Subject: Six-rotor drone kit, 550 mm class

Hello,

We sell radio-controlled aircraft online to hobbyists who want to lift a small instrument or experiment of their own. We need a six-rotor multicopter kit, 550 mm between opposite rotor axes, with its motors, propellers and electronics. We expect to sell 10,000 a year. Buyers build it at home with hex keys and a soldering iron.

It must carry 750 g under its middle. Ready to fly without that load, it should weigh no more than 1.9 kg. Fully loaded, it needs full thrust of at least 1.8 times its weight, and at least six minutes of hover. It must take a 3 g landing, fully loaded and tilted, with only half its feet touching.

It runs on the 11.1 V three-cell lithium packs with T-plugs that our customers already own. Packs differ in thickness and must change without tools. Owners also like to change motors, so the mounts must take the usual M3 cross of 16 and 19 mm. It flies outdoors in dry weather, at 0 to 40 °C, from grass and gravel.

Everything goes by parcel, so no piece may be longer than 300 mm. Two things fill our returns shelf. One is craft that flip at the first take-off because a propeller was fitted wrongly, so please make that hard to do. The other is whole craft sent back for one broken part: an owner must be able to replace what a crash breaks with hex keys and cutters. The pilot must also see at 50 m which way it points.

The maker is an ordinary consumer-goods firm. It has its own machine shop and assembly benches, and regular suppliers for sheet metal, castings, plastics, rubber, springs, extrusions, composites, textiles, circuit boards, plating and packaging.

Regards,
Product manager

## Design

**What six rotors on a 550 mm circle allow**

Six axes 275 mm from the centre also stand 275 mm from their neighbours. An eleven-inch propeller (279 mm) would strike its neighbour. A ten-inch one (254 mm) leaves 21 mm between discs.

I budget 1.65 kg ready to fly, so 2.4 kg with the payload, or 23.5 N. I expect 8.5 N from a 10 x 4.5 propeller at 7,800 rpm, still to be tested. Six give 51 N, 2.2 times the weight. A nine-inch propeller on the same motor would reach about 8,400 rpm and give 51 × 0.9⁴ × (8.4/7.8)² = 39 N. That is 1.65 times the weight, under the 1.8 asked, so ten inches it is.

The landing case is 2.4 kg × 9.81 m/s² × 3 on three feet, which is 24 N a foot. It acts about 264 mm from the centre and is nearly three times a rotor's thrust, so it sizes the frame.

**Arms that come off one at a time**

The 300 mm parcel limit and the single-part repair both rule out a one-piece body. I weigh two kinds of separate arm. A tube needs a root clamp, a motor mount and a leg, and it can turn in its clamp and tilt the rotor. A moulded arm has all of these in one piece, and 60,000 arms a year justify the tool. Die-cast aluminium in the same walls would double an arm of about 50 g. That adds some 300 g and takes the craft past 1.9 kg. I choose PA6-GF30, injection moulded.

The arm is about 215 mm long, nearly 32 mm wide at the root and 23.5 mm at the waist. Two rails 9.5 mm deep carry the bending, with a diagonal lattice 7 mm deep between them. The worst section is where the root gusset ends, 128.5 mm from the centre: 24 N × 136 mm = 3,260 N mm. Counting only the rails, at 1.8 mm wide, the modulus is 2 × 1.8 × 9.5² / 6 = 54 mm³, so the stress is 60 MPa. Moist PA6-GF30 bears about 110 MPa.

The mould asks for draft: 1 degree on most walls and 0.55 on the leg's sides. The core forms lattice, posts and leg from below. Two slides meet in the leg's windows. One tool serves both colours. Two red arms flank the nose and four are white, so the pilot can read the heading.

**Two plates, one of them the wiring**

If one 1.6 mm plate held the arm, its tip would bend at the inner screws: 24 N × 180.5 mm over 33.8 × 1.6² / 6 mm³ is about 300 MPa, too near the 350 MPa or so at which glass-epoxy breaks. With a second plate 36.5 mm below, the moment becomes a pull in one and a push in the other: 24 × 161 / 36.5 = 106 N, or about 2 MPa across a tip. So each arm stands between two star-shaped plates, with four M2.5 screws above and two below, all into brass inserts.

Six motors at 15 A make 90 A. A loose harness would give the buyer a bundle of splices to make and insulate. Instead the lower plate is FR4 with heavy copper, and is the power board. Each speed controller has two terminals of its own on it, and so has the regulator. Their hex-socket screws clamp the supply wires, because wires soldered to bare pads would call for an iron at every repair. The top plate is the same laminate without a circuit, drilled and routed on the same line.

Arc slots in five sectors of the lower plate take the payload's bolts or straps. The sixth sector, at the nose, is left whole for the battery's solder pads.

The pack could lie in the bay, but the flight controller on its foam stands 12 mm high. That leaves 24.5 mm for a 22 mm pack, with no room for a thicker one or for fingers. I put it on the top plate, on hook-and-loop tape under two straps. The straps peel open without tools.

**The rotor, and the propeller that must go on right**

All six motors are wound alike. A motor of 920 rpm/V gives 60 / (2π × 920) = 0.0104 N m per ampere. Full thrust takes 0.136 N m, which is 13.1 A, or about 13.6 A with the idling current, against a peak of 15 A and 0.15 N m. It needs 10.5 V of the pack's 11.1, so the propeller sits on the motor without gears. The continuous rating is 0.11 N m, so full thrust is for bursts. Hover with payload takes about 0.063 N m.

A complete bought motor usually drives its propeller through a collet on a 3 mm shaft. At 0.15 N m the collet must hold 100 N by friction, and the owner sets the grip. I buy the wound stator, magnets and bearings, and make the metal round them, so that the bell's cap can carry a neck with flats. The flats take the torque and the nut only clamps. All nuts can then be right-handed, each locked by a nylon pellet. The hexagon alone would call for a 12 mm spanner, so a 3 mm cross hole above the stem's end takes the motor screws' 2.5 mm hex key as a lever.

Torque runs from magnets to flux ring to cap. At the ring's bond it is 0.15 N m / 12.5 mm = 12 N over some 94 mm², or 0.13 MPa. Thrust pulls the shaft up against an E-clip and washer under the lower bearing. The bearings are 3 x 7 x 3 mm, with centres 18 mm apart.

At 60,000 a year these round parts come off bar and tube lathes. The base and cap are then milled for vents, seats and flats. The shaft is hardened and ground.

The propellers are moulded in two hands, so that neighbouring torques cancel. The hub's socket is open only from below, so a propeller can't be fitted upside down. A raised arrow on each blade shows which way it must turn. An arrow only warns, so the necks and sockets have two shapes: two flats for the anticlockwise rotors and three for the clockwise, all 2.75 mm from the axis. However it is turned, a wrong neck is about 0.7 mm too wide for the socket. The hub then rests on top of the neck, 6.5 mm too high and level with the stem's end, where the nut finds no thread.

The price is two kinds of motor. Anticlockwise caps are gold and clockwise ones blue, and the colour's name is printed on the lower plate beside each arm, to show a motor on the wrong arm.

**Wires**

Each speed controller is tied under its arm, between the rails and in the propeller's wash. Its supply wires and signal lead run in between the root posts. The motor leads drop through the lattice to bullet plugs. On the three clockwise rotors two of these leads are crossed, so windings and controllers stay identical. A 100 A fuse sits in the plus lead. The T-plug is tied to the rear rim, so that pulling it doesn't load the solder.

**Building and mending**

Before packing, bells and motors are closed and balanced, and the inserts are melted into the arms, spare ones too. The buyer fits motors and controllers to the arms, screws each arm to the lower plate where its cap's colour is named, and clamps the supply wires in their terminals. The electronics go in next and the battery leads are soldered to their pads, then comes the top plate, with all feet on a flat table. The propellers follow once each motor's direction is checked with a pack plugged in, and the battery is strapped down last. A broken arm means six frame screws, four motor screws and two cable ties, or three on the arm that carries the aerial. Its controller stays clamped to the plate's terminals.

**Check against the brief**

The model that follows doesn't have the taller legs I call for below. They hold up its release.

- 550 mm between opposite axes: met, 2 × 275 mm.
- Mass up to 1.9 kg: met on the budget of 1.65 kg. The pieces come to about 1.48 kg, with 17 g of terminals among them, and the rest is for wires and solder. The craft must be weighed again with the taller legs, which have the 250 g left.
- Payload of 750 g: met for weight, missed for room. At 3 g on three feet the load puts 7.4 N on each of three tips. On the web between the lower plate's inner slots, 7.4 N × 65 mm over 13 × 1.6² / 6 mm³ is 87 MPa, against 350 MPa or so. The plate's underside is only 14.9 mm above the ground, so a load deeper than about 10 mm needs taller legs on the lower screws. On grass or gravel even a thinner one may touch. I kept the legs short for stiffness. The kit must include the taller legs. The product manager has to name the deepest load. Then their height, stance and strength must be worked out for it and for the 3 g landing, within the 250 g still free.
- Thrust of 1.8 times the weight: 2.2 worked, to be tested, above all on a half-empty pack, since full thrust needs 10.5 V. If the taller legs use up all 250 g, the loaded craft weighs 2.65 kg, or 26 N, and the ratio falls to 51 / 26 = 1.96.
- Six minutes of loaded hover: to be tested. At about 6.5 A and 6.7 V a motor, six take some 260 W. Four-fifths of a 4,000 mAh pack (44 Wh) lasts about eight minutes, before controller losses. At 2.65 kg the power grows by (2.65/2.4)^1.5 = 1.16, which leaves about seven.
- 3 g landing: to be tested. A vertical load puts 60 MPa in the arm's rails, or 66 MPa at 2.65 kg, but the inserts' grip and a sideways landing on the thin leg are unproven.
- Packs: met for 11.1 V, the T-plug, and changing without tools at different thicknesses. The 250 mm straps overlap by about 80 mm on the 22 mm pack, and each further millimetre takes 2 mm of that. A pack must also give 90 A. The one drawn gives 120 A, but the product manager has to say what the owners' packs give.
- Motor cross of 16 and 19 mm: met, by 3.4 mm holes in opposite pairs at both spacings. A motor of another pattern needs its own propeller too, because these hubs fit only these necks.
- Dry weather, 0 to 40 °C: to be tested for heat. Cooling air passes straight through the motors, so only the bearings' shields keep out grit. Some may lodge in the 0.3 mm air gap, so flying from gravel is to be tested too.
- No piece over 300 mm: met. The longest rigid piece is the propeller, at 254 mm.
- Wrong propellers: met. Upside down is impossible, and a hub of the wrong hand stops on the neck before its nut can grip. A motor can still be put on the wrong arm, where only its cap's colour warns. That stays open: the building guide must have each cap checked against the printed name, and gold seen to turn anticlockwise and blue clockwise, before any propeller goes on.
- Repair with hex keys and cutters: met. A 1.5 mm key frees the arms and the supply wires of speed controllers and regulator, and a 2.5 mm key the motors and propeller nuts. The battery leads carry 90 A and stay soldered, so a spare lower plate is sold with leads, fuse and T-plug already on it, and a spare motor with its bullet plugs. Whether the terminals stay tight in flight is to be tested.
- Building with hex keys and a soldering iron: met. The same two keys turn every screw and nut, and the iron joins the battery leads. Cutters only trim the ties.
- Heading seen at 50 m: to be tested.

There is no stop button. Pulling the T-plug is the only way to cut the power by hand. It lies between the rear propellers, so the radio must stop the motors first. Before packing, the flight controller is set to keep them off until the radio arms them. How it lands and stops them when the radio link is lost must still be set and tried out.

design.py (build123d, millimetres) builds the pieces and their assembly, and ends with product, the parts list, where each made piece names the folder of its shop programs. Part 1 of 2:

FILE: design.py
"""Six-rotor 550 mm class: lattice arms between two plates, direct-drive outrunners, ten-inch propellers."""
import functools
import math

from build123d import *


# Layout. Bearings run anticlockwise from +x; rotor 1 is on the right-hand red arm.
ROTORS = 6
ROTOR_X = 275
NOSE = 300
ARM_BEARINGS = [NOSE - 30 + 60 * k for k in range(ROTORS)]
SENSES = [1, -1] * 3  # 1: anticlockwise from above; neighbours have propellers of opposite hand, so that their torques cancel
BLADE_BEARINGS = [41, 41, 267, 197, 37, 335]
RED_ARMS = 2
DRAFT = 1

# Plates
PLATE_T = 1.6
TIP_X, TIP_HALF, TIP_FLARE = 109, 15.8, 8.5
HOLLOW_X, HOLLOW_R = 77, 18
PLATE_HOLE = 2.7
OUTER_SCREW, INNER_SCREW = (103, 11.3), (83.5, 8)
WINDOW_IN, WINDOW_IN_HALF, WINDOW_IN_R = (47.5, 9.5, 7)
WINDOW_OUT, WINDOW_OUT_HALF, WINDOW_OUT_R = (62, 24.5, 1.5)
SLOT_W = 4
INNER_SLOT, OUTER_SLOT = (20, 19, 24), (16.5, 34, 22)  # x, y, length
ARC_SLOTS = [(38, 4, 34), (55, 7, 38)]  # radius, width, angle between the ends' centres
SOLDER_PAD, SOLDER_PAD_SIZE = (80, 7), (6, 6)
BATTERY_PAD, BATTERY_PAD_SIZE = (56, 9), (22, 11)  # one behind the other at the nose, plus innermost, so that no lead crosses a pad
REGULATOR_PAD, REGULATOR_PAD_SIZE, REGULATOR_ARM = (68, 6), (6, 6), 4  # behind a fuse of their own
PLUG_TIE_X, TIE_SLOT = -71.5, (4.5, 1.5)  # two slots in the rear rim take the T-plug's tie

ARM_TOP, RAIL_Z, POST_Z, PAD_Z = 53, 43.5, 16.5, 51.5
LATTICE_Z = 46
WAIST_X, WAIST_HALF, WAIST_R = 180, 11.8, 620
POST_IN, POST_OUT, POST_GAP_HALF = 99, 107.5, 7.3
GUSSET_R = 21
TAB_X, TAB_HALF, TAB_T, TAB_R, TAB_GUSSET_R = 79.5, 12, 5.5, 4, 15
ROOT_WINDOW_X, ROOT_WINDOW = 93.5, (13, 15, 2.5)
WEB_X, ARCH_Z, ARCH_R = 103.5, 38, 6
DECK_T, DECK_HALF, POST_FLARE = 3.5, 12.6, 2
RAIL_T, RIB_T, CELL_R, ROOT_CELL_R = 2.3, 2.2, 1.4, 1
RAIL_LOWER_T = 2
LATTICE_X, LATTICE_END_R = 116.5, 24
RIB_NODES = [(131, 12.5), (161.5, 11.5), (191.5, 10.5), (218.5, 11.5), (251.5, 14.5)]  # where two ribs meet the rail, and their spread at the spine
RAMP_FROM, RAMP_TO, RAMP_R = 243, 254, 15
LEDGE_X, LEDGE_H, LEDGE_END, LEDGE_R = TIP_X + 0.3, 1, 140, 100  # the step in which the top plate's tip lies
EDGE_R, CELL_EDGE_R, POST_R = 0.5, 0.4, 1
PAD_D, PAD_BLEND_R = 40, 20
PAD_FLOOR, PAD_RIM, PAD_HOLE = 4, 2.4, 8
OPENING_IN, OPENING_OUT, OPENING_ANGLE, OPENING_R, OPENING_DEPTH = 7.5, 17, 45, 2, 2.5
LEG_T, LEG_X, FOOT_L, LEG_RAKE, LEG_BAR, LEG_R = 6.2, 257, 14.5, 23.5, 5, 1.5
LEG_DRAFT = 0.55
SHUT_OFF_DRAFT = 3  # of the pad's centre hole, whose pin shuts on the core beside the leg
SPINE_CORES, SPINE_CORE_W = [(-12.8, 7.4), (11.6, 5)], 2.8  # x from the rotor's axis, length: they core the leg's root from the pockets
LEG_SILL, LEG_STRUT_Z, LEG_STRUT_ANGLE, LEG_LINTEL = 5, 23, 17, 42
INSERT_D, INSERT_L = 3.5, 4  # the standard hole of an M2.5 heat-set insert, whose knurl melts into the wall
POST_CORE_D, POST_CORE_DEPTH = 3, 16
MOTOR_CLEARANCE_D = 3.4

# Motor: z from the pad
MOUNT_PITCHES, MOUNT_TURN, MOUNT_M = (16, 19), 50, 3  # standard 16 x 19 M3 cross of 22 mm outrunners
BASE_D, BASE_T = 27, 4
VENT_X, VENT_D, NOTCH_W = 9, 5, 7
TUBE_D, TUBE_STEP_D, TUBE_BORE, TUBE_TOP = 9.5, 11, 6, 21
BEARING_BORE, BEARING_D, BEARING_W = 3, 7, 3  # ball bearing 683
BALL_D, BALL_CIRCLE = 1.2, 5
BEARING_SEAT = BEARING_D - 0.01  # N7
STATOR_D, STATOR_L, STATOR_Z, TEETH = 22, 12, 7, 12
YOKE_D, TOOTH_W, SHOE_T, SLOT_MOUTH, END_TURN = 12.4, 1.8, 0.8, 1.3, 1.7
AIR_GAP, MAGNET_T, MAGNET_ARC, POLES = 0.3, 1.2, 21, 14
COMB_H, COMB_PLAY = 1.5, 0.4  # teeth on the cap's spigot space the magnets; play in degrees
PUTTY_L = 5
BOND = 0.04  # play for the adhesive, on the diameter
BELL_D, BELL_Z, BELL_TOP = 27.6, 5.6, 20.5
BELL_BORE = STATOR_D + 2 * (AIR_GAP + MAGNET_T)
RING_Z, RING_TOP, RING_BORE = 4.4, 6.8, 23
CAP_UNDER, CAP_TOP, CAP_TOP_D, CAP_LAND = 21.5, 23.5, 23, 0.8
SPOKES, SCALLOP_X, SCALLOP_D, SCALLOP_Z = 5, 11.5, 10, 20.3
SEAT_Z, SEAT_D = 24, 11
NECK_D, NECK_FLATS, NECK_L = 7, 5.5, 6.5
FLATS_CCW, FLATS_CW = 2, 3  # on the neck, all NECK_FLATS / 2 from the axis: the socket of either hand refuses the other's neck
STEM_M, STEM_PITCH, STEM_TOP, RELIEF_D, RELIEF_W = 5, 0.8, 38.5, 3.9, 1.5
SHAFT_D, SHAFT_Z, SHAFT_TOP = 3, -2.3, 28.5  # pressed home on the flat floor of the cap's reamed hole
SHAFT_PRESS, JOURNAL_PLAY = 0.01, 0.01  # ground: a light press in the cap's solid web, a slip fit in both bearings
PILOT_PLAY = 0.02  # in the cap's thin neck the shaft is bonded with retaining compound, and stretches nothing
SHAFT_LEAD, UNREAMED_D, UNREAMED_L = 0.8, 2.9, 0.55  # the shaft's taper passes the end of the reaming
WASHER_D, WASHER_T = 4.2, 0.5
END_PLAY = 0.1  # at most: the lower washer is picked from 0.3 to 0.7 thick, in steps of 0.05
CLIP_GROOVE, CLIP_GROOVE_W, CLIP_D, CLIP_T = 2.3, 0.65, 6, 0.6  # DIN 6799
SLEEVE_OUT, SLEEVE_W, SLEEVE_H, SLEEVE_Z = 21, 6.4, 2.6, 2.4
LEAD_IN = 0.3

# Propeller 10 x 4.5 and its nut: z from the seat
PROP_D, PROP_PITCH = 254, 114
HUB_D, HUB_L = 11, 8
HUB_PLAY, SOCKET_DEPTH, STEM_HOLE = 0.05, NECK_L + 0.2, 5.3  # a push fit on the neck, open to it from below only
ARROW_ROW, ARROW_SPAN, ARROW_W, ARROW_H = 4, (0.3, 0.6), 4, 0.4  # raised on each blade, in the sense that it must turn
BLADE_CAMBER, BLADE_EDGE = 0.035, 0.8  # the trailing edge is as thin as will fill
BLADE = [  # radius, leading edge, trailing edge, thickness, height of the chord's middle, steepest blade angle
    (2, 3.6, -3.6, 4.2, 4.2, 22), (10, 4.8, -4.0, 3.9, 4.8, 26), (20, 7.5, -5.4, 3.2, 5.4, 26), (30, 10.3, -7.6, 2.8, 5.6, 25),
    (40, 12.2, -9.8, 2.6, 5.7, 24), (50, 13.2, -11.4, 2.4, 5.6, 24), (60, 13.6, -12.4, 2.2, 5.4, 24), (70, 13.5, -13.0, 2.0, 5.1, 24),
    (80, 13.0, -13.0, 1.9, 4.8, 24), (90, 12.2, -12.5, 1.7, 4.5, 24), (100, 11.0, -11.4, 1.6, 4.3, 24), (110, 9.4, -9.8, 1.4, 4.2, 24),
    (120, 7.2, -7.7, 1.3, 4.1, 24), (130, 4.4, -5.2, 1.2, 4.0, 24)]
TIP_CUT = [(PROP_D / 2, -8), (124.5, 2), (117, 9)]
NUT_FLATS, NUT_HEX_L, NUT_L, DOME_D, DOME_R, DOME_TIP_R = 12, 4, 14.5, 11, 17, 0.6
NUT_THREAD_L, NUT_DRILL_L = 7.8, 9.2
LEVER_D, LEVER_Z = 3, 9.4  # a cross hole above thread and stem, in which the motor screws' hex key turns the nut
PELLET_D, PELLET_PRESS, PELLET_Z, PELLET_BACK = 2, 0.1, 2.2, 4.5  # the nylon pellet that locks the nut, in a blind cross hole

# Electrics
ESC_X, ESC = 162, (50, 17, 7)  # 30 A unit of the slim pattern, lying between the rails
TERMINAL, TERMINAL_KEY = (6, 6, 6), 1.5  # on the lower plate's pads for speed controllers and regulator
SOCKET_PITCH, SOCKET_D, SOCKET_L, BULLET_D, BULLET_L, BULLET_GRIP = 5.6, 5.2, 9, 3.5, 7, 9  # 3.5 mm bullet plugs
TIE_X, TIE_W, TIE_T, TIE_HEAD = 15, 2.5, 1, (4.7, 5, 3.6)
FOAM_T = 1
CONTROLLER = (45, 32, 11)
RECEIVER_AT, RECEIVER = (-15, 31), (40, 22, 11)
AERIAL_ARM, AERIAL_D, AERIAL_L, AERIAL_TOP, AERIAL_TIE_Z = 3, 3, 31, 37, 31  # a quarter wave, upright on a rear leg
COAX, COAX_Y = 1.13, -5.5
REGULATOR_AT, REGULATOR = (-12, -27), (30, 14, 8)
SERVO_PITCH, SERVO_PLUG, SERVO_DEPTH, SERVO_PIN_D = 2.54, (14, 2.5, 7.8), 6, 0.8  # three-way 2.54 mm servo plug
INPUT_Y, RECEIVER_PORT_Y = 10, -4
BATTERY, BATTERY_R = (144, 50, 22), 2  # three cells of 4,000 mAh, strapped on the top plate through its slots
BATTERY_TAPE = (70, 30, 2)  # hook-and-loop tape between the inner slots, closed
STRAP_W, STRAP_T, STRAP_LAP = 16, 1.5, 14  # the ends lap over the pack and this far down its sides
FUSE_BEARING, FUSE = 60, (41, 12, 8)
T_PLUG_X, T_PLUG, T_SOCKET_L, T_BLADE, T_POLES = -89, (21, 13.5, 7.5), 20, (8, 4, 1.5), 6.6  # T-plug pair, facing out between the rear arms
T_GROOVE = 0.6  # round the plug's grip, for its tie
PHASE_WIRE, BRANCH_WIRE, MAIN_WIRE, REGULATOR_WIRE, FLAT_LEAD = 1.8, 2.8, 4.2, 1.6, 1.3

CAP_Z = STATOR_Z + STATOR_L  # the magnets' seats in the cap's spigot
COMB_Z = CAP_Z - COMB_H
POLE_PITCH = 360 / POLES
WEB_IN, WEB_OUT = ARC_SLOTS[0][0] + ARC_SLOTS[0][1] / 2, ARC_SLOTS[1][0] - ARC_SLOTS[1][1] / 2
FUSE_R = WEB_IN + FUSE[1] / 2
PLUG_WAIST = T_PLUG[1] / 2 - T_GROOVE
GROOVE_Z = -WASHER_T - END_PLAY
PRESS_Z = CAP_UNDER + LEAD_IN  # the shaft's press seat begins where the hole's chamfer ends
MOUNT_HOLES = [(pitch / 2 * math.cos(math.radians(MOUNT_TURN + 90 * k)), pitch / 2 * math.sin(math.radians(MOUNT_TURN + 90 * k)))
               for k, pitch in enumerate(MOUNT_PITCHES * 2)]
ON_FLOOR = (Align.CENTER, Align.CENTER, Align.MIN)
FROM_END = (Align.MIN, Align.CENTER, Align.CENTER)


def tan(degrees):
    return math.tan(math.radians(degrees))


def polar(radius, degrees):
    return radius * math.cos(math.radians(degrees)), radius * math.sin(math.radians(degrees))


def pair(x, y):
    return [(x, y), (x, -y)]


def drafted(sketch, height, angle=DRAFT):
    """A prism that rises (or falls) from a level sketch, and narrows as it goes."""
    way = (0, 0, math.copysign(1, height))
    with BuildPart() as prism:
        extrude(sketch, amount=abs(height), dir=way)
        walls = [face for face in prism.faces() if abs(face.normal_at().Z) < 0.5]
        draft(walls, Plane(sketch.faces()[0].center(), z_dir=way), angle)
    return prism.part


def turned(profile):
    """A body of revolution about z, from the corners (radius, z) of its half section."""
    with BuildPart() as body:
        with BuildSketch(Plane.XZ):
            Polygon(*profile, align=None)
        revolve(axis=Axis.Z)
    return body.part


# ---------------------------------------------------------------- plates

def star():
    """The outline of both plates, with a tip on +x."""
    root_x = (HOLLOW_X - (TIP_HALF + TIP_X * tan(TIP_FLARE)) / 2) / (math.cos(math.radians(30)) - tan(TIP_FLARE) / 2)
    root_y = TIP_HALF + (TIP_X - root_x) * tan(TIP_FLARE)
    tip = [(root_x, -root_y), (TIP_X, -TIP_HALF), (TIP_X, TIP_HALF), (root_x, root_y)]
    with BuildSketch() as outline:
        Polygon(*[Vector(corner).rotate(Axis.Z, 60 * k) for k in range(ROTORS) for corner in tip], align=None)
        fillet([v for v in outline.vertices() if math.hypot(v.X, v.Y) < TIP_X], HOLLOW_R)
    return outline.sketch


def top_plate_outline():
    with BuildSketch() as window:
        Polygon(*pair(WINDOW_IN, WINDOW_IN_HALF), *pair(WINDOW_OUT, -WINDOW_OUT_HALF), align=None)
        fillet(window.vertices().group_by(Axis.X)[-1], WINDOW_OUT_R)
        fillet(window.vertices().group_by(Axis.X)[0], WINDOW_IN_R)
    with BuildSketch() as plate:
        add(star())
        with PolarLocations(0, ROTORS, 30):
            add(window.sketch, mode=Mode.SUBTRACT)
        for x, y, length in (INNER_SLOT, OUTER_SLOT):
            with GridLocations(2 * x, 2 * y, 2, 2):
                SlotOverall(length, SLOT_W, mode=Mode.SUBTRACT)
    return plate.sketch


def lower_plate_outline():
    """Arc slots in five sectors, through which a payload is strapped or bolted; the one at the nose, -30 degrees, carries the battery pads."""
    with BuildSketch() as plate:
        add(star())
        for radius, width, angle in ARC_SLOTS:
            for k in range(ROTORS - 1):
                SlotArc(Edge.make_circle(radius, start_angle=-angle / 2, end_angle=angle / 2), width, rotation=30 + 60 * k, mode=Mode.SUBTRACT)
        with PolarLocations(0, 1, -30), Locations(*pair(PLUG_TIE_X, PLUG_WAIST + TIE_SLOT[1] / 2)):
            SlotOverall(*TIE_SLOT, mode=Mode.SUBTRACT)
    return plate.sketch


def make_top_plate():
    with BuildPart() as plate:
        extrude(top_plate_outline(), amount=PLATE_T)
        with PolarLocations(0, ROTORS), Locations(*pair(*OUTER_SCREW), *pair(*INNER_SCREW)):
            Hole(PLATE_HOLE / 2)
    return plate.part


def make_lower_plate():
    with BuildPart() as plate:
        extrude(lower_plate_outline(), amount=PLATE_T)
        with PolarLocations(0, ROTORS), Locations(*pair(*OUTER_SCREW)):
            Hole(PLATE_HOLE / 2)
    return plate.part


# ---------------------------------------------------------------- arm

def half_width(x):
    """Of the arm at its top: the sides are arcs about the waist."""
    return WAIST_HALF + WAIST_R - math.sqrt(WAIST_R ** 2 - (x - WAIST_X) ** 2)


def waisted(start, end, inset, root):
    """The plan between the two side arcs, inset from them; root lists the corners before they start."""
    with BuildSketch() as plan:
        with BuildLine():
            for side in (1, -1):
                arc = [(x, side * (half_width(x) - inset)) for x in (start, WAIST_X, end)]
                Polyline(*[(x, side * y) for x, y in root], arc[0])
                ThreePointArc(*arc)
            Line(*pair(*root[0]))
            Line(*pair(end, half_width(end) - inset))
        make_face()
    return plan.sketch


def lattice_cells():
    """The cells on one side of the spine, between the diagonal ribs."""
    with BuildSketch() as cells:
        add(waisted(LATTICE_X, ROTOR_X, RAIL_T, [(LATTICE_X, RIB_T / 4)]))
        split(bisect_by=Plane.XZ.offset(-RIB_T / 2), keep=Keep.BOTTOM)
        with Locations((ROTOR_X, 0)):
            Circle(LATTICE_END_R, mode=Mode.SUBTRACT)
        for x, spread in RIB_NODES:
            node = Vector(x, half_width(x) - RAIL_T / 2)
            for foot in (Vector(x - spread, 0), Vector(x + spread, 0)):
                if foot.X < ROTOR_X - LATTICE_END_R:
                    SlotCenterPoint(node, foot, RIB_T, mode=Mode.SUBTRACT)
        root_corners = cells.vertices().filter_by_position(Axis.X, LATTICE_X - 1, LATTICE_X + RIB_T)
        fillet([v for v in cells.vertices() if v.X > LATTICE_X + RIB_T], CELL_R)
        fillet([cells.vertices().sort_by_distance(v)[0] for v in root_corners], ROOT_CELL_R)
    return cells.sketch


def pad_opening():
    """One of the four rounded triangles round the motor's axis, on +x."""
    reach = OPENING_OUT - OPENING_IN
    with BuildSketch() as opening:
        Polygon((OPENING_IN, 0), *pair(OPENING_OUT, -reach * tan(OPENING_ANGLE)), align=None)
        Circle(OPENING_OUT, mode=Mode.INTERSECT)
        fillet(opening.vertices(), OPENING_R)
    return opening.sketch


def leg_edge(z):
    """x of the leg's raked outer edge."""
    return LEG_X + FOOT_L + z * tan(LEG_RAKE)


def under_top_line(drop=0):
    """All that lies under the arm's top, seen from the side: the top plate's seat, a ledge, level over the lattice, then down a ramp to the pad."""
    far, top = 2 * ROTOR_X, ARM_TOP - drop
    with BuildSketch(Plane.XZ) as side:
        Polygon((0, -far), (far, -far), (far, PAD_Z - drop), (RAMP_TO, PAD_Z - drop), (RAMP_FROM, top), (LEDGE_END, top),
                (LEDGE_X + LEDGE_H * tan(10), top + LEDGE_H), (LEDGE_X, top), (0, top), align=None)
        fillet(side.vertices().filter_by_position(Axis.X, RAMP_FROM - 1, RAMP_TO + 1), RAMP_R)
        fillet(side.vertices().filter_by_position(Axis.X, LEDGE_END - 1, LEDGE_END + 1), LEDGE_R)
    return side.sketch


def leg():
    top = PAD_Z - PAD_FLOOR + 0.5
    with BuildPart() as blade:
        with BuildSketch(Plane.XZ) as side:
            Polygon((LEG_X + top * tan(LEG_DRAFT) / 2, 0), (leg_edge(0), 0), (leg_edge(top), top), (LEG_X - top * tan(LEG_DRAFT) / 2, top), align=None)
            fillet(side.vertices().group_by(Axis.Y)[0], LEG_R)
        extrude(amount=LEG_T / 2, both=True)
        draft(blade.faces().filter_by(Axis.Y), Plane((0, 0, top), z_dir=(0, 0, -1)), LEG_DRAFT)
        with BuildSketch(Plane.XZ) as windows:
            inner = LEG_X + LEG_BAR + 0.5
            Polygon((inner, LEG_SILL), (leg_edge(LEG_SILL) - LEG_BAR, LEG_SILL), (leg_edge(LEG_LINTEL) - LEG_BAR, LEG_LINTEL), (inner, LEG_LINTEL), align=None)
            with Locations((inner, LEG_STRUT_Z)):
                Rectangle(4 * FOOT_L, LEG_BAR, rotation=LEG_STRUT_ANGLE, mode=Mode.SUBTRACT)
            fillet(windows.vertices(), LEG_R)
        for window in windows.sketch.faces():  # each window is cored from both sides
            for way in (1, -1):
                core = Solid.extrude(window, (0, way * LEG_T, 0))
                walls = [face for face in core.faces() if abs(face.normal_at().Y) < 0.5]
                add(core.draft(walls, Plane((0, 0, 0), z_dir=(0, way, 0)), -DRAFT), mode=Mode.SUBTRACT)
    return blade.part


def root_tab():
    """The tab that reaches in under the top plate, with its curved gussets."""
    with BuildSketch(Plane.XY.offset(ARM_TOP)) as plan:
        Polygon(*pair(TAB_X, TAB_HALF), *pair(POST_IN + 1.5, -TAB_HALF), align=None)
        fillet(plan.vertices().group_by(Axis.X)[0], TAB_R)
    with BuildPart() as tab:
        add(drafted(plan.sketch, POST_Z - ARM_TOP))
        with BuildSketch(Plane.XZ) as relief:
            corner = (POST_IN, ARM_TOP - TAB_T)
            Polygon((TAB_X - 1, 0), (POST_IN + corner[1] * tan(4 * DRAFT), 0), corner, (TAB_X - 1, corner[1]), align=None)
            fillet(relief.vertices().sort_by_distance((*corner, 0))[0], TAB_GUSSET_R)
        extrude(amount=PAD_D, both=True, mode=Mode.SUBTRACT)
    return tab.part


def beam():
    """Rails, pad and posts as one drafted body, with the ramp on top and the gussets below."""
    with BuildSketch(Plane.XY.offset(ARM_TOP + 2 * LEDGE_H)) as plan:
        add(waisted(TIP_X, ROTOR_X, 0, [(POST_IN, half_width(TIP_X))]))
        with Locations((ROTOR_X, 0)):
            Circle(PAD_D / 2)
        fillet([v for v in plan.vertices() if WAIST_X < v.X < ROTOR_X], PAD_BLEND_R)
        fillet(plan.vertices().group_by(Axis.X)[0], POST_R)
    with BuildPart() as body:
        add(drafted(plan.sketch, POST_Z - ARM_TOP - 2 * LEDGE_H))
        extrude(under_top_line(), amount=PAD_D, both=True, mode=Mode.INTERSECT)
        fillet([e for e in body.edges() if e.bounding_box().min.Z > PAD_Z - 0.01 and e.center().X > LATTICE_X and e.geom_type != GeomType.LINE], EDGE_R)
        with BuildSketch(Plane.XZ) as underside:
            beyond = ROTOR_X + PAD_D
            Polygon((POST_OUT - RAIL_Z * tan(DRAFT), 0), (beyond, 0), (beyond, RAIL_Z), (POST_OUT, RAIL_Z), align=None)
            fillet(underside.vertices().sort_by_distance((POST_OUT, RAIL_Z, 0))[0], GUSSET_R)
        extrude(amount=PAD_D, both=True, mode=Mode.SUBTRACT)
    return body.part


def cell_rims(arm):
    """The edges in which the cells' walls meet the arm's top."""
    walls = [face for face in arm.faces() if abs(face.normal_at().Z) < 0.1 and face.center().X > LATTICE_X - 1
             and abs(face.center().Y) < half_width(face.center().X) - RAIL_T / 2 and face.center().X < ROTOR_X - PAD_D / 2]
    return [edge for wall in walls for edge in wall.edges() if edge.bounding_box().min.Z > PAD_Z - 0.01]


@functools.cache
def make_arm():
    below = POST_Z - 1
    flare_x = POST_OUT + POST_FLARE
    with BuildSketch(Plane.XY.offset(LATTICE_Z)) as channel:
        add(waisted(flare_x, ROTOR_X, RAIL_LOWER_T, [(WEB_X, POST_GAP_HALF), (POST_OUT, POST_GAP_HALF)]))
        with Locations((ROTOR_X, 0)):
            Circle(PAD_D / 2 + EDGE_R, mode=Mode.SUBTRACT)
    with BuildSketch(Plane.XY.offset(LATTICE_Z)) as deck_pocket:
        side = [(WEB_X + 0.3, POST_GAP_HALF - 0.3), (POST_OUT + 0.2, POST_GAP_HALF - 0.3), (flare_x, DECK_HALF), (LATTICE_X - RIB_T, DECK_HALF)]
        Polygon(*[(x, -y) for x, y in side], *reversed(side), align=None)
    with BuildSketch(Plane.XY.offset(ARM_TOP)) as window:
        with Locations((ROOT_WINDOW_X, 0)):
            RectangleRounded(*ROOT_WINDOW)
    with BuildSketch(Plane.XY.offset(RAIL_Z)) as hollow:
        with Locations((ROTOR_X, 0)):
            Circle(PAD_D / 2 - PAD_RIM)
    with BuildSketch() as spine_slots:
        for x, length in SPINE_CORES:
            with Locations((x, 0)):
                SlotOverall(length, SPINE_CORE_W)
    spine_cores = [drafted(slot, RAIL_Z + 0.5 - PAD_Z) for slot in spine_slots.sketch.faces()]
    cells = [drafted(cell, LATTICE_Z - ARM_TOP - LEDGE_H - 0.5, -DRAFT) for cell in (Pos(0, 0, ARM_TOP + LEDGE_H) * lattice_cells()).faces()]
    pocket, opening = drafted(pad_opening(), -OPENING_DEPTH), drafted(pad_opening(), -PAD_FLOOR - 0.5, -DRAFT)

    with BuildPart() as arm:
        add([beam(), root_tab()])
        # the channel between the rails, and the lattice over it
        add(drafted(channel.sketch, below - LATTICE_Z, -DRAFT), mode=Mode.SUBTRACT)
        add(drafted(deck_pocket.sketch, ARM_TOP - DECK_T - LATTICE_Z), mode=Mode.SUBTRACT)
        add(cells + [cell.mirror(Plane.XZ) for cell in cells], mode=Mode.SUBTRACT)
        fillet(cell_rims(arm.part), CELL_EDGE_R)
        # root: the window, and the arch for the wires
        add(drafted(window.sketch, below - ARM_TOP, -DRAFT), mode=Mode.SUBTRACT)
        with BuildSketch(Plane.YZ.offset(POST_IN)) as arch:
            low, high = [(POST_GAP_HALF + (LATTICE_Z - z) * tan(DRAFT), z) for z in (below, ARCH_Z)]
            Polygon(low, high, (-high[0], ARCH_Z), (-low[0], below), align=None)
            fillet(arch.vertices().group_by(Axis.Y)[-1], ARCH_R)
        extrude(amount=WEB_X - POST_IN + 1, both=True, mode=Mode.SUBTRACT)
        # pad: hollow underneath, the leg, two pockets and two openings, the motor's holes
        add(drafted(hollow.sketch, PAD_Z - PAD_FLOOR - RAIL_Z), mode=Mode.SUBTRACT)
        add(leg())
        with Locations((ROTOR_X, 0, PAD_Z)):
            with PolarLocations(0, 2):
                add(pocket, mode=Mode.SUBTRACT)
            add(spine_cores, mode=Mode.SUBTRACT)
            with PolarLocations(0, 2, 90):
                add(opening, mode=Mode.SUBTRACT)
            with Locations(*MOUNT_HOLES):
                Hole(MOTOR_CLEARANCE_D / 2, PAD_FLOOR + 0.5)
            add(pad_pin(), mode=Mode.SUBTRACT)
        # seats for the heat-set inserts; the posts are cored from both ends
        with Locations(*[(x, y, ARM_TOP) for x, y in pair(*INNER_SCREW)]):
            Hole(INSERT_D / 2, 2 * TAB_T)
        for end, turn in ((ARM_TOP, 0), (POST_Z, 180)):
            with Locations(*[Pos(x, y, end) * Rot(turn, 0, 0) for x, y in pair(*OUTER_SCREW)]):
                add(post_pin(), mode=Mode.SUBTRACT)
    return arm.part


def pad_pin():
    """The pad's centre hole, for the shaft's end; it opens into the leg's upper window."""
    depth = PAD_Z - LEG_LINTEL + 1
    return turned([(0, 0), (PAD_HOLE / 2, 0), (PAD_HOLE / 2 - depth * tan(SHUT_OFF_DRAFT), -depth), (0, -depth)])


def post_pin():
    seat = INSERT_L + 1
    return turned([(0, 0), (INSERT_D / 2, 0), (INSERT_D / 2, -seat), (POST_CORE_D / 2, -seat),
                   (POST_CORE_D / 2 - (POST_CORE_DEPTH - seat) * tan(DRAFT), -POST_CORE_DEPTH), (0, -POST_CORE_DEPTH)])


# ---------------------------------------------------------------- motor

def make_motor_base():
    r, tube, seat, c = BASE_D / 2, (TUBE_D - BOND) / 2, BEARING_SEAT / 2, LEAD_IN
    with BuildPart() as base:
        add(turned([(seat + c, 0), (r - 2 * c, 0), (r, 2 * c), (r, BASE_T), (TUBE_STEP_D / 2, BASE_T), (TUBE_STEP_D / 2, STATOR_Z), (tube, STATOR_Z),
                    (tube, TUBE_TOP - c), (tube - c, TUBE_TOP), (seat + c, TUBE_TOP), (seat, TUBE_TOP - c), (seat, TUBE_TOP - BEARING_W),
                    (TUBE_BORE / 2, TUBE_TOP - BEARING_W), (TUBE_BORE / 2, BEARING_W), (seat, BEARING_W), (seat, c)]))
        with Locations(*MOUNT_HOLES):
            Hole(MOUNT_M / 2, BASE_T)
        with BuildSketch():
            with Locations(*[polar(VENT_X, 90 * k) for k in (-1, 0, 1)]):
                Circle(VENT_D / 2)
            with Locations((-BASE_D / 2, 0)):  # the leads leave through this notch
                SlotOverall(BASE_D - 2 * VENT_X + VENT_D, NOTCH_W)
        extrude(amount=BASE_T, mode=Mode.SUBTRACT)
    return base.part


def make_stator_core():
    with BuildPart() as core:
        with BuildSketch(Plane.XY.offset(STATOR_Z)):
            Circle(STATOR_D / 2)
            Circle(STATOR_D / 2 - SHOE_T, mode=Mode.SUBTRACT)
            with PolarLocations(STATOR_D / 2, TEETH, 180 / TEETH):
                Rectangle(4 * SHOE_T, SLOT_MOUTH, mode=Mode.SUBTRACT)
            with PolarLocations((STATOR_D - SHOE_T) / 4, TEETH):
                Rectangle((STATOR_D - SHOE_T) / 2, TOOTH_W)
            Circle(YOKE_D / 2)
            Circle(TUBE_D / 2, mode=Mode.SUBTRACT)
        extrude(amount=STATOR_L)
        chamfer(core.edges().filter_by(GeomType.CIRCLE).group_by(Axis.Z)[0].sort_by(SortBy.RADIUS)[0], LEAD_IN)
    return core.part


def make_stator_winding():
    """Twelve coils, linked by the crossover wires under the core."""
    inner, outer = YOKE_D / 2 + 0.1, STATOR_D / 2 - SHOE_T - 0.4
    with BuildPart() as coil:
        for x in (inner, outer):
            with BuildSketch(Plane.YZ.offset(x)):
                width = 2 * x * tan(180 / TEETH) - 0.4
                RectangleRounded(width, STATOR_L + 2 * END_TURN, 0.4 * width)
        loft()
        Box(STATOR_D, TOOTH_W, STATOR_L, mode=Mode.SUBTRACT)
    with BuildPart() as winding:
        with Locations((0, 0, STATOR_Z + STATOR_L / 2)), PolarLocations(0, TEETH):
            add(coil.part)
        low = STATOR_Z - END_TURN - 0.2
        add(turned([(inner + 0.4, low), (inner + 1.6, low), (inner + 1.6, low + 0.9), (inner + 0.4, low + 0.9)]))
    return winding.part


def make_lead_sleeve():
    """The heat-shrink boot in which the three leads leave the winding."""
    root = VENT_X - 1.5
    with BuildPart() as sleeve:
        with BuildSketch(Plane.YZ.offset(-SLEEVE_OUT)):
            with Locations((0, SLEEVE_Z)):
                RectangleRounded(SLEEVE_W, SLEEVE_H, 1)
        extrude(amount=SLEEVE_OUT - VENT_X)
        with Locations((-VENT_X - 0.2, 0, SLEEVE_Z - 0.5)):
            Cylinder(VENT_X - root + 0.4, STATOR_Z - END_TURN - 0.2 - SLEEVE_Z + 0.5, align=ON_FLOOR)
    return sleeve.part


def make_inner_ring():
    with BuildPart() as ring:
        add(turned([(BEARING_BORE / 2, 0), (2.15, 0), (2.15, BEARING_W), (BEARING_BORE / 2, BEARING_W)]))
        with Locations((0, 0, BEARING_W / 2)):
            Torus(BALL_CIRCLE / 2, BALL_D / 2 + 0.02, mode=Mode.SUBTRACT)
    return ring.part


def make_outer_ring():
    """With its shields, and its balls as one row in the inner ring's raceway."""
    r, w = BEARING_D / 2, BEARING_W
    with BuildPart() as ring:
        add(turned([(2.85, 0), (r, 0), (r, w), (2.85, w), (2.85, w - 0.3), (2.2, w - 0.3), (2.2, 0.3), (2.85, 0.3)]))
        with Locations((0, 0, w / 2)):
            Torus(BALL_CIRCLE / 2, BALL_D / 2)
    return ring.part


def make_shaft():
    r, fit, pilot = (SHAFT_D - JOURNAL_PLAY) / 2, (SHAFT_D + SHAFT_PRESS) / 2, (SHAFT_D - PILOT_PLAY) / 2
    c, groove = LEAD_IN, GROOVE_Z
    return turned([(0, SHAFT_Z), (r - c, SHAFT_Z), (r, SHAFT_Z + c), (r, groove - CLIP_GROOVE_W), (CLIP_GROOVE / 2, groove - CLIP_GROOVE_W),
                   (CLIP_GROOVE / 2, groove), (r, groove), (r, PRESS_Z), (fit, PRESS_Z), (fit, SEAT_Z), (pilot, SEAT_Z),
                   (pilot, SHAFT_TOP - SHAFT_LEAD), (pilot - c, SHAFT_TOP), (0, SHAFT_TOP)])


def bell_cap(flats):
    """The neck has as many flats as the socket of its propeller's hand."""
    r, spigot, inside, c = BELL_D / 2, (BELL_BORE - BOND) / 2, RING_BORE / 2, LEAD_IN
    neck_top, stem, hole, reamed = SEAT_Z + NECK_L, STEM_M / 2, SHAFT_D / 2, SHAFT_TOP - UNREAMED_L
    with BuildPart() as cap:
        add(turned([(hole + c, CAP_UNDER), (inside, CAP_UNDER), (inside, COMB_Z), (spigot - c, COMB_Z), (spigot, COMB_Z + c), (spigot, BELL_TOP),
                    (r, BELL_TOP), (r, BELL_TOP + CAP_LAND), (CAP_TOP_D / 2, CAP_TOP), (SEAT_D / 2, CAP_TOP), (SEAT_D / 2, SEAT_Z), (NECK_D / 2, SEAT_Z),
                    (NECK_D / 2, neck_top - c), (NECK_D / 2 - c, neck_top), (RELIEF_D / 2, neck_top), (RELIEF_D / 2, neck_top + RELIEF_W), (stem, neck_top + RELIEF_W),
                    (stem, STEM_TOP - 2 * c), (stem - 2 * c, STEM_TOP), (0, STEM_TOP), (0, SHAFT_TOP), (UNREAMED_D / 2, SHAFT_TOP), (UNREAMED_D / 2, reamed),
                    (hole, reamed), (hole, CAP_UNDER + c)]))
        with BuildSketch(Plane.XY.offset(SCALLOP_Z)):  # cooling scallops between the spokes
            with PolarLocations(SCALLOP_X + SCALLOP_D / 2, SPOKES, 180 / SPOKES):
                SlotOverall(2 * SCALLOP_D, SCALLOP_D)
        extrude(amount=SEAT_Z - SCALLOP_Z, mode=Mode.SUBTRACT)
        with BuildSketch(Plane.XY.offset(COMB_Z)):  # a seat for each magnet
            flank = (MAGNET_ARC + COMB_PLAY) / 2
            with PolarLocations(0, POLES):
                Polygon(*pair(*polar(inside - 1, flank)), *pair(*polar(r, -flank)), align=None)
        extrude(amount=COMB_H, mode=Mode.SUBTRACT)
        with Locations((0, 0, SEAT_Z)), PolarLocations((NECK_FLATS + NECK_D) / 2, flats):  # the flats that drive the propeller
            Box(NECK_D, NECK_D, NECK_L, align=ON_FLOOR, mode=Mode.SUBTRACT)
    return cap.part


def make_bell_cap_ccw():
    return bell_cap(FLATS_CCW)


def make_bell_cap_cw():
    return bell_cap(FLATS_CW)


def make_flux_ring():
    r, bore, c = BELL_D / 2, BELL_BORE / 2, LEAD_IN
    return turned([(bore + c, BELL_Z), (r, BELL_Z), (r, BELL_TOP), (bore + c, BELL_TOP), (bore, BELL_TOP - c), (bore, BELL_Z + c)])


def make_retaining_ring():
    r, spigot, bore, c = BELL_D / 2, (BELL_BORE - BOND) / 2, RING_BORE / 2, LEAD_IN
    return turned([(bore, RING_Z), (r, RING_Z), (r, BELL_Z), (spigot, BELL_Z), (spigot, RING_TOP - c), (spigot - c, RING_TOP), (bore, RING_TOP)])


def make_magnet():
    back = (BELL_BORE - BOND) / 2
    with BuildPart() as magnet:
        with BuildSketch(Plane.XZ):
            with Locations((back - MAGNET_T / 2, STATOR_Z + STATOR_L / 2)):
                Rectangle(MAGNET_T, STATOR_L)
        revolve(axis=Axis.Z, revolution_arc=MAGNET_ARC)
    return magnet.part


def make_balancing_putty():
    """A dab in the gap between two magnets; the balancing machine says which gaps take it, and how much."""
    with BuildPart() as putty:
        with BuildSketch(Plane.XZ):
            with Locations(((BELL_BORE - MAGNET_T) / 2, STATOR_Z + PUTTY_L / 2)):
                Rectangle(MAGNET_T, PUTTY_L)
        revolve(axis=Axis.Z, revolution_arc=POLE_PITCH - MAGNET_ARC)
    return putty.part


def make_washer():
    return turned([(SHAFT_D / 2 + 0.02, 0), (WASHER_D / 2, 0), (WASHER_D / 2, WASHER_T), (SHAFT_D / 2 + 0.02, WASHER_T)])


def make_e_clip():
    with BuildPart() as clip:
        with BuildSketch():
            Circle(CLIP_D / 2)
            Circle(CLIP_GROOVE / 2, mode=Mode.SUBTRACT)
            Polygon(*pair(0, 0.42 * CLIP_GROOVE), (1, -0.42 * CLIP_GROOVE), *pair(CLIP_D / 2, -CLIP_D / 4), (1, 0.42 * CLIP_GROOVE), align=None, mode=Mode.SUBTRACT)
        extrude(amount=CLIP_T)
    return clip.part


# ---------------------------------------------------------------- propeller

def chord_point(row, u, side):
    """A point of a blade's section: u runs from the leading edge (0) to the trailing edge (1); side is 1 above, -1 below, 0 on the mean line."""
    radius, lead, trail, thickness, height, steepest = row
    chord, slope = lead - trail, min(PROP_PITCH / (2 * math.pi * radius), tan(steepest))
    half = 1.3 * (thickness - 0.75 * BLADE_EDGE) * math.sqrt(u) * (1 - u) + BLADE_EDGE / 2 * u ** 0.25
    return Vector(radius, lead - u * chord, height + (0.5 - u) * chord * slope + 4 * BLADE_CAMBER * chord * (u * (1 - u) - 0.125) + side * half)


def blade():
    """One blade along +x, leading toward +y."""
    steps = [k / 7 for k in range(-7, 8)]
    sections = []
    for row in BLADE:
        points = [chord_point(row, s * s, math.copysign(1, s)) for s in steps]
        sections.append(Face(Wire([Edge.make_spline(points, parameters=[s + 1 for s in steps]), Edge.make_line(points[-1], points[0])])))
    with BuildPart() as part:
        loft(sections)
        with BuildSketch():
            with BuildLine():
                ThreePointArc(*TIP_CUT)
                Polyline(TIP_CUT[2], (PROP_D, TIP_CUT[2][1]), (PROP_D, TIP_CUT[0][1]), TIP_CUT[0])
            make_face()
        extrude(amount=HUB_L, mode=Mode.SUBTRACT)
        tip, tail = (chord_point(BLADE[ARROW_ROW], u, 1) + (0, 0, ARROW_H) for u in ARROW_SPAN)
        extrude(Face(Wire.make_polygon([tip, tail + (ARROW_W / 2, 0, 0), tail - (ARROW_W / 2, 0, 0)])), amount=3 * ARROW_H, dir=(0, 0, -1))
    return part.part


@functools.cache
def propeller_moulding(flats=FLATS_CCW):
    """Anticlockwise, with the hub still closed on top, where the sprue feeds it."""
    one_blade = blade()
    with BuildPart() as propeller:
        Cylinder(HUB_D / 2, HUB_L, rotation=(0, 0, 90), align=ON_FLOOR)
        with PolarLocations(0, 2):
            add(one_blade)
        with BuildSketch():  # socket with the neck's flats
            Circle((NECK_D + HUB_PLAY) / 2)
            with PolarLocations((NECK_FLATS + HUB_PLAY + HUB_D) / 2, flats):
                Rectangle(HUB_D, HUB_D, mode=Mode.SUBTRACT)
        extrude(amount=SOCKET_DEPTH, mode=Mode.SUBTRACT)
        chamfer(propeller.faces().filter_by(Plane.XY).sort_by(Axis.Z)[0].inner_wires().edges(), LEAD_IN)
    return propeller.part


@functools.cache
def make_propeller_ccw():
    with BuildPart() as propeller:
        add(propeller_moulding())
        with Locations((0, 0, HUB_L)):
            Hole(STEM_HOLE / 2, HUB_L)
    return propeller.part


def make_propeller_cw():
    with BuildPart() as propeller:
        add(propeller_moulding(FLATS_CW))
        with Locations((0, 0, HUB_L)):
            Hole(STEM_HOLE / 2, HUB_L)
        mirror(about=Plane.XZ, mode=Mode.REPLACE)
    return propeller.part


def make_spinner_nut():
    corner = NUT_FLATS / math.sqrt(3)
    cone = (corner - NUT_FLATS / 2 + 0.2) * tan(30)
    with BuildPart() as nut:
        with BuildSketch(Plane.XZ):
            with BuildLine():
                Polyline((0, NUT_L), (0, 0), (NUT_FLATS / 2 - 0.2, 0), (corner, cone), (corner, NUT_HEX_L - cone), (NUT_FLATS / 2 - 0.2, NUT_HEX_L), (DOME_D / 2, NUT_HEX_L))
                RadiusArc((DOME_D / 2, NUT_HEX_L), (DOME_TIP_R, NUT_L), -DOME_R)
                Line((DOME_TIP_R, NUT_L), (0, NUT_L))
            make_face()
        revolve(axis=Axis.Z)
        with BuildSketch():
            RegularPolygon(NUT_FLATS / 2, 6, major_radius=False)
        extrude(amount=NUT_L, mode=Mode.INTERSECT)
        core = (STEM_M - STEM_PITCH) / 2
        add(turned([(0, 0), (STEM_M / 2, 0), (STEM_M / 2, NUT_THREAD_L), (core, NUT_THREAD_L), (core, NUT_DRILL_L), (0, NUT_DRILL_L + core * tan(20))]), mode=Mode.SUBTRACT)
        with Locations((0, 0, LEVER_Z)):
            Cylinder(LEVER_D / 2, 2 * NUT_FLATS, rotation=(90, 0, 0), mode=Mode.SUBTRACT)
        with Locations(Plane((0, PELLET_BACK, PELLET_Z), z_dir=(0, 1, 0))):  # in through one flat, to a seat in the far wall
            add(turned([(0, -NUT_FLATS), (PELLET_D / 2, -NUT_FLATS), (PELLET_D / 2, 0), (0, PELLET_D / 2 * tan(31))]), mode=Mode.SUBTRACT)
    return nut.part


def make_lock_pellet():
    """It stands in to the thread's core, and the stem squeezes its own thread into it; drawn to the major diameter, like all threads."""
    with BuildPart() as pellet:
        with BuildSketch(Plane.XZ):
            with Locations((0, PELLET_Z)):
                Circle((PELLET_D + PELLET_PRESS) / 2)
        extrude(amount=-PELLET_BACK)
        Cylinder(STEM_M / 2, NUT_HEX_L, align=ON_FLOOR, mode=Mode.SUBTRACT)
    return pellet.part


# ---------------------------------------------------------------- fasteners

def screw(d, length, head_d, head_h, key, domed):
    with BuildPart() as part:
        add(turned([(0, -length), (0.38 * d, -length), (d / 2, 0.12 * d - length), (d / 2, 0), (0, 0)]))
        with BuildSketch(Plane.XZ):
            with BuildLine():
                Polyline((0.45 * head_d if not domed else 0.2 * head_d + 0.1, head_h), (0, head_h), (0, 0), (head_d / 2, 0), (head_d / 2, (0.15 if domed else 0.9) * head_h))
                if domed:
                    RadiusArc((head_d / 2, 0.15 * head_h), (0.2 * head_d + 0.1, head_h), -0.55 * head_d)
                else:
                    Line((head_d / 2, 0.9 * head_h), (0.45 * head_d, head_h))
            make_face()
        revolve(axis=Axis.Z)
        with BuildSketch(Plane.XY.offset(head_h)):
            RegularPolygon(key / 2, 6, major_radius=False)
        extrude(amount=-0.55 * head_h, mode=Mode.SUBTRACT)
    return part.part


def make_frame_screw():
    return screw(2.5, 6, 4.7, 1.4, 1.5, domed=True)  # ISO 7380


def make_motor_screw():
    return screw(MOUNT_M, 8, 5.5, 3, 2.5, domed=False)  # ISO 4762


def make_insert():
    return turned([(1.25, -INSERT_L), (INSERT_D / 2, -INSERT_L), (INSERT_D / 2, 0), (1.25, 0)])


# ---------------------------------------------------------------- electrics

SOCKET_YS = [-SOCKET_PITCH, 0, SOCKET_PITCH]
OUTPUT_YS = [(2.5 - k) * SERVO_PITCH for k in range(ROTORS)]  # outputs 1 to 6 in a row from the left, each for the rotor of its number
AERIAL_X = LEG_X - 0.1 - AERIAL_D / 2  # against the leg's inner edge


def make_speed_controller():
    """A sleeved board with three phase sockets at its outer end."""
    with BuildPart() as esc:
        Box(*ESC)
        fillet(esc.edges().filter_by(Axis.X), 2)
        with BuildSketch(Plane.YZ.offset(ESC[0] / 2)):
            with Locations(*[(y, 0) for y in SOCKET_YS]):
                Circle(SOCKET_D / 2)
                Circle(BULLET_D / 2, mode=Mode.SUBTRACT)
        extrude(amount=SOCKET_L)
    return esc.part


def make_wire_terminal():
    """A shrouded clamp on its pad; the hex-socket screw on top presses on the wire."""
    with BuildPart() as terminal:
        Box(*TERMINAL, align=ON_FLOOR)
        with BuildSketch(Plane.XY.offset(TERMINAL[2])):
            RegularPolygon(TERMINAL_KEY / 2, 6, major_radius=False)
        extrude(amount=-TERMINAL_KEY, mode=Mode.SUBTRACT)
    return terminal.part


def make_bullet_plug():
    return turned([(0, -BULLET_L), (BULLET_D / 2 - 0.7, -BULLET_L), (BULLET_D / 2, 1 - BULLET_L), (BULLET_D / 2, 0), (SOCKET_D / 2 - 0.3, 0),
                   (SOCKET_D / 2 - 0.3, BULLET_GRIP / 2), (PHASE_WIRE / 2 + 0.4, BULLET_GRIP - 2), (PHASE_WIRE / 2 + 0.4, BULLET_GRIP), (0, BULLET_GRIP)])


def tie_round(bundle, head):
    """A cable tie drawn tight round an outline in the YZ plane, with its head at (y, z)."""
    with BuildPart() as tie:
        with BuildSketch(Plane.YZ):
            offset(bundle, TIE_T)
            add(bundle, mode=Mode.SUBTRACT)
        extrude(amount=TIE_W / 2, both=True)
        with Locations((0, *head)):
            Box(*TIE_HEAD)
    return tie.part


def make_cable_tie(lead=0):
    """Round the speed controller, a lead under it if there is one, and through two cells over the arm's spine."""
    side, low = ESC[1] / 2, -ESC[2] / 2
    spine = ARM_TOP - LATTICE_Z - low
    with BuildSketch() as bundle:
        Polygon((-side, low - lead), (side, low), (side, -low - 1), (RIB_T / 2, spine), (-RIB_T / 2, spine), (-side, -low - 1), align=None)
        fillet(bundle.vertices().filter_by_position(Axis.Y, 2 * low, -low), 2)
    return tie_round(bundle.sketch, (0, low - lead * 0.65 - TIE_HEAD[2] / 2))


def make_plug_tie():
    """In the T-plug's groove, and down through two slots of the lower plate."""
    top = T_PLUG[2] - T_GROOVE
    with BuildSketch() as bundle:
        Polygon((-PLUG_WAIST, -PLATE_T), (PLUG_WAIST, -PLATE_T), (PLUG_WAIST, top), (-PLUG_WAIST, top), align=None)
    return tie_round(bundle.sketch, (0, -PLATE_T - TIE_HEAD[2] / 2))


def make_fuse_tie():
    """Round the fuse, the minus lead beside it and the web under them: no pull reaches the battery pads."""
    side, top = FUSE[1] / 2, FOAM_T + FUSE[2]
    with BuildSketch() as bundle:
        Polygon((-side, -PLATE_T), (WEB_OUT - FUSE_R, -PLATE_T), (side + MAIN_WIRE, top / 3), (side + MAIN_WIRE, top * 3 / 4), (side, top), (-side, top), align=None)
    return tie_round(bundle.sketch, (0, top + TIE_HEAD[2] / 2))


def make_aerial():
    return turned([(0, -AERIAL_L), (AERIAL_D / 2 - 0.5, -AERIAL_L), (AERIAL_D / 2, 0.5 - AERIAL_L), (AERIAL_D / 2, 0), (0, 0)])


def make_aerial_tie():
    """Round the aerial and, through the upper window, the leg's inner bar; z runs out along the arm from the aerial's axis."""
    r, side = AERIAL_D / 2, LEG_T / 2 - (PAD_Z - PAD_FLOOR - AERIAL_TIE_Z - TIE_W / 2) * tan(LEG_DRAFT)
    half = [(0.6 * r, -r), (side, r), (side, LEG_X + LEG_BAR + 0.5 - AERIAL_X)]
    with BuildSketch() as bundle:
        Polygon(*half, *[(-y, z) for y, z in reversed(half)], align=None)
    return tie_round(bundle.sketch, (0, half[-1][1] + TIE_HEAD[2] / 2))


def cased_unit(size, ports):
    """A boxed board; ports lists (end, y, plugs) for its sunken sockets, end being 1 at +x and -1 at -x."""
    with BuildPart() as unit:
        Box(*size, align=ON_FLOOR)
        fillet(unit.edges().filter_by(Axis.Z), 2)
        chamfer(unit.edges().group_by(Axis.Z)[-1], 0.6)
        for end, y, plugs in ports:
            with Locations((end * size[0] / 2, y, size[2] / 2)):
                Box(2 * SERVO_DEPTH, plugs * SERVO_PITCH, SERVO_PLUG[2], mode=Mode.SUBTRACT)
            with BuildSketch(Plane.YZ.offset(end * (size[0] / 2 - SERVO_DEPTH))):
                with Locations((y, size[2] / 2)), GridLocations(SERVO_PITCH, SERVO_PITCH, plugs, 3):
                    Circle(SERVO_PIN_D / 2)
            extrude(amount=end * (SERVO_DEPTH - 0.5))
    return unit.part


def make_flight_controller():
    return cased_unit(CONTROLLER, [(-1, 0, ROTORS), (1, INPUT_Y, 1), (1, -INPUT_Y, 1)])


def make_receiver():
    return cased_unit(RECEIVER, [(1, RECEIVER_PORT_Y, 1)])


def make_regulator():
    return cased_unit(REGULATOR, [])


def make_fuse():
    with BuildPart() as fuse:
        Box(*FUSE, align=ON_FLOOR)
        fillet(fuse.edges().filter_by(Axis.X), 2)
    return fuse.part


def foam_pad(size):
    with BuildPart() as pad:
        Box(size[0] - 4, size[1] - 4, FOAM_T, align=ON_FLOOR)
    return pad.part


def make_servo_plug():
    with BuildPart() as plug:
        with Locations((-SERVO_DEPTH, 0, 0)):
            Box(*SERVO_PLUG, align=FROM_END)
        chamfer(plug.edges().filter_by(Axis.X).group_by(Axis.Y)[0], 0.5)  # the bevels that key it
        with BuildSketch(Plane.YZ.offset(-SERVO_DEPTH)):
            with GridLocations(0, SERVO_PITCH, 1, 3):
                Circle(SERVO_PIN_D / 2)
        extrude(amount=SERVO_DEPTH, mode=Mode.SUBTRACT)
    return plug.part


def make_battery():
    with BuildPart() as pack:
        Box(*BATTERY)
        fillet(pack.edges(), BATTERY_R)
    return pack.part


def make_battery_strap():
    """Under the top plate, up through its outer slots, and closed over the pack; z from the plate's underside."""
    slot, top = OUTER_SLOT[1] - SLOT_W / 2, PLATE_T + BATTERY_TAPE[2] + BATTERY[2]
    half = [(slot, 0), (slot, PLATE_T), (BATTERY[1] / 2, top)]
    with BuildSketch() as bundle:
        Polygon(*half, *[(-y, z) for y, z in reversed(half)], align=None)
        fillet(bundle.vertices().group_by(Axis.Y)[-1], BATTERY_R)
    with BuildPart() as strap:
        with BuildSketch(Plane.YZ):
            offset(bundle.sketch, 2 * STRAP_T)
            split(bisect_by=Plane.XZ.offset(STRAP_LAP - top), keep=Keep.BOTTOM)
            offset(bundle.sketch, STRAP_T, mode=Mode.ADD)
            add(bundle.sketch, mode=Mode.SUBTRACT)
        extrude(amount=STRAP_W / 2, both=True)
    return strap.part


def make_battery_pad():
    with BuildPart() as pad:
        Box(*BATTERY_TAPE, align=ON_FLOOR)
    return pad.part


def t_blades():
    """One blade upright and one flat, so that the pair goes together one way only."""
    with BuildPart() as blades:
        for y, turn in ((T_POLES / 2, 0), (-T_POLES / 2, 90)):
            with Locations(Pos(-T_BLADE[0], y, T_PLUG[2] / 2) * Rot(turn, 0, 0)):
                Box(*T_BLADE, align=FROM_END)
    return blades.part

def make_t_plug():
    with BuildPart() as plug:
        with Locations((0, 0, T_PLUG[2] / 2)):
            Box(*T_PLUG, align=FROM_END)
        fillet(plug.edges().filter_by(Axis.X), 1)
        with BuildSketch(Plane.YZ.offset(PLUG_TIE_X - T_PLUG_X)):
            with Locations((0, T_PLUG[2] / 2)):
                Rectangle(*T_PLUG[1:])
                Rectangle(2 * PLUG_WAIST, T_PLUG[2] - 2 * T_GROOVE, mode=Mode.SUBTRACT)
        extrude(amount=TIE_W / 2 + 0.1, both=True, mode=Mode.SUBTRACT)
        add(t_blades())
    return plug.part


def make_t_socket():
    with BuildPart() as socket:
        with Locations((-T_SOCKET_L, 0, T_PLUG[2] / 2)):
            Box(T_SOCKET_L, *T_PLUG[1:], align=FROM_END)
        fillet(socket.edges().filter_by(Axis.X), 1)
        add(t_blades(), mode=Mode.SUBTRACT)
    return socket.part


# ---------------------------------------------------------------- places

ARMS = [Rot(0, 0, bearing) for bearing in ARM_BEARINGS]
MOTORS = [arm * Pos(ROTOR_X, 0, PAD_Z) for arm in ARMS]
BELLS = [motor * Rot(0, 0, blade_bearing - bearing) for motor, blade_bearing, bearing in zip(MOTORS, BLADE_BEARINGS, ARM_BEARINGS)]
NUTS = [bell * Pos(0, 0, SEAT_Z + HUB_L) * Rot(0, 0, 180) for bell in BELLS]
PLATES = Rot(0, 0, NOSE + 30)
BAY = Rot(0, 0, NOSE) * Pos(0, 0, POST_Z)  # on the lower plate, x toward the nose
UPSIDE_DOWN = Rot(180, 0, 0)
ESC_Z = LATTICE_Z - ESC[2] / 2
BULLET_X = ESC_X + ESC[0] / 2 + SOCKET_L
BATTERY_Z = ARM_TOP + PLATE_T + BATTERY_TAPE[2] + BATTERY[2] / 2
FUSE_SEAT = BAY * Pos(polar(FUSE_R, FUSE_BEARING)) * Rot(0, 0, FUSE_BEARING - 90)  # x toward the battery pads, y outward
PLUG_SEAT = BAY * Pos(T_PLUG_X, 0)
PLAIN_WHITE_ARMS = [k for k in range(RED_ARMS, ROTORS) if k != AERIAL_ARM]
TOP_SEATS = [arm * Pos(x, y, ARM_TOP) for arm in ARMS for x, y in pair(*OUTER_SCREW) + pair(*INNER_SCREW)]
LOWER_SEATS = [arm * Pos(x, y, POST_Z) * UPSIDE_DOWN for arm in ARMS for x, y in pair(*OUTER_SCREW)]
TERMINAL_SEATS = [*[arm * Pos(x, y, POST_Z) for arm in ARMS for x, y in pair(*SOLDER_PAD)],
                  *[ARMS[REGULATOR_ARM] * Pos(x, y, POST_Z) for x, y in pair(*REGULATOR_PAD)]]
PORT_Z = FOAM_T + CONTROLLER[2] / 2
PORTS = [*[BAY * Pos(-CONTROLLER[0] / 2, y, PORT_Z) * Rot(0, 0, 180) for y in OUTPUT_YS],
         BAY * Pos(CONTROLLER[0] / 2, INPUT_Y, PORT_Z), BAY * Pos(CONTROLLER[0] / 2, -INPUT_Y, PORT_Z),
         BAY * Pos(RECEIVER_AT[0] + RECEIVER[0] / 2, RECEIVER_AT[1] + RECEIVER_PORT_Y, FOAM_T + RECEIVER[2] / 2)]


# ---------------------------------------------------------------- wiring

POLES_AND_COLOURS = [(1, "red rubber"), (-1, "black rubber")]  # plus lies on the left
PLUG_OUT = SERVO_PLUG[0] - SERVO_DEPTH
PHASE_WAYS = {  # by the rotor's sense: y and sag of each phase lead half-way, and y of its socket; two crossed leads reverse a motor
    1: [(y, 0.3, y) for y in SOCKET_YS],
    -1: [(SOCKET_YS[0], 0.3, SOCKET_YS[0]), (SOCKET_PITCH / 2, 0.3, SOCKET_YS[2]), (SOCKET_PITCH / 2, PHASE_WIRE + 1, SOCKET_YS[1])]}


def on(place, *points):
    return [(place * Pos(point)).position for point in points]


def cable(d, finish, points):
    """A cable on the frame; at each point it heads along the arc through that point and its neighbours."""
    legs = [b - a for a, b in zip(points, points[1:])]
    ways = [(a / a.dot(a) + b / b.dot(b)).normalized() for a, b in zip(legs, legs[1:])]
    first, last = (leg * 2 * way.dot(leg) / leg.dot(leg) - way for leg, way in ((legs[0], ways[0]), (legs[-1], ways[-1])))
    return {"d": d, "finish": finish, "through": [["frame", [round(v, 2) for v in p], [round(v, 3) for v in w]] for p, w in zip(points, [first, *ways, last])]}
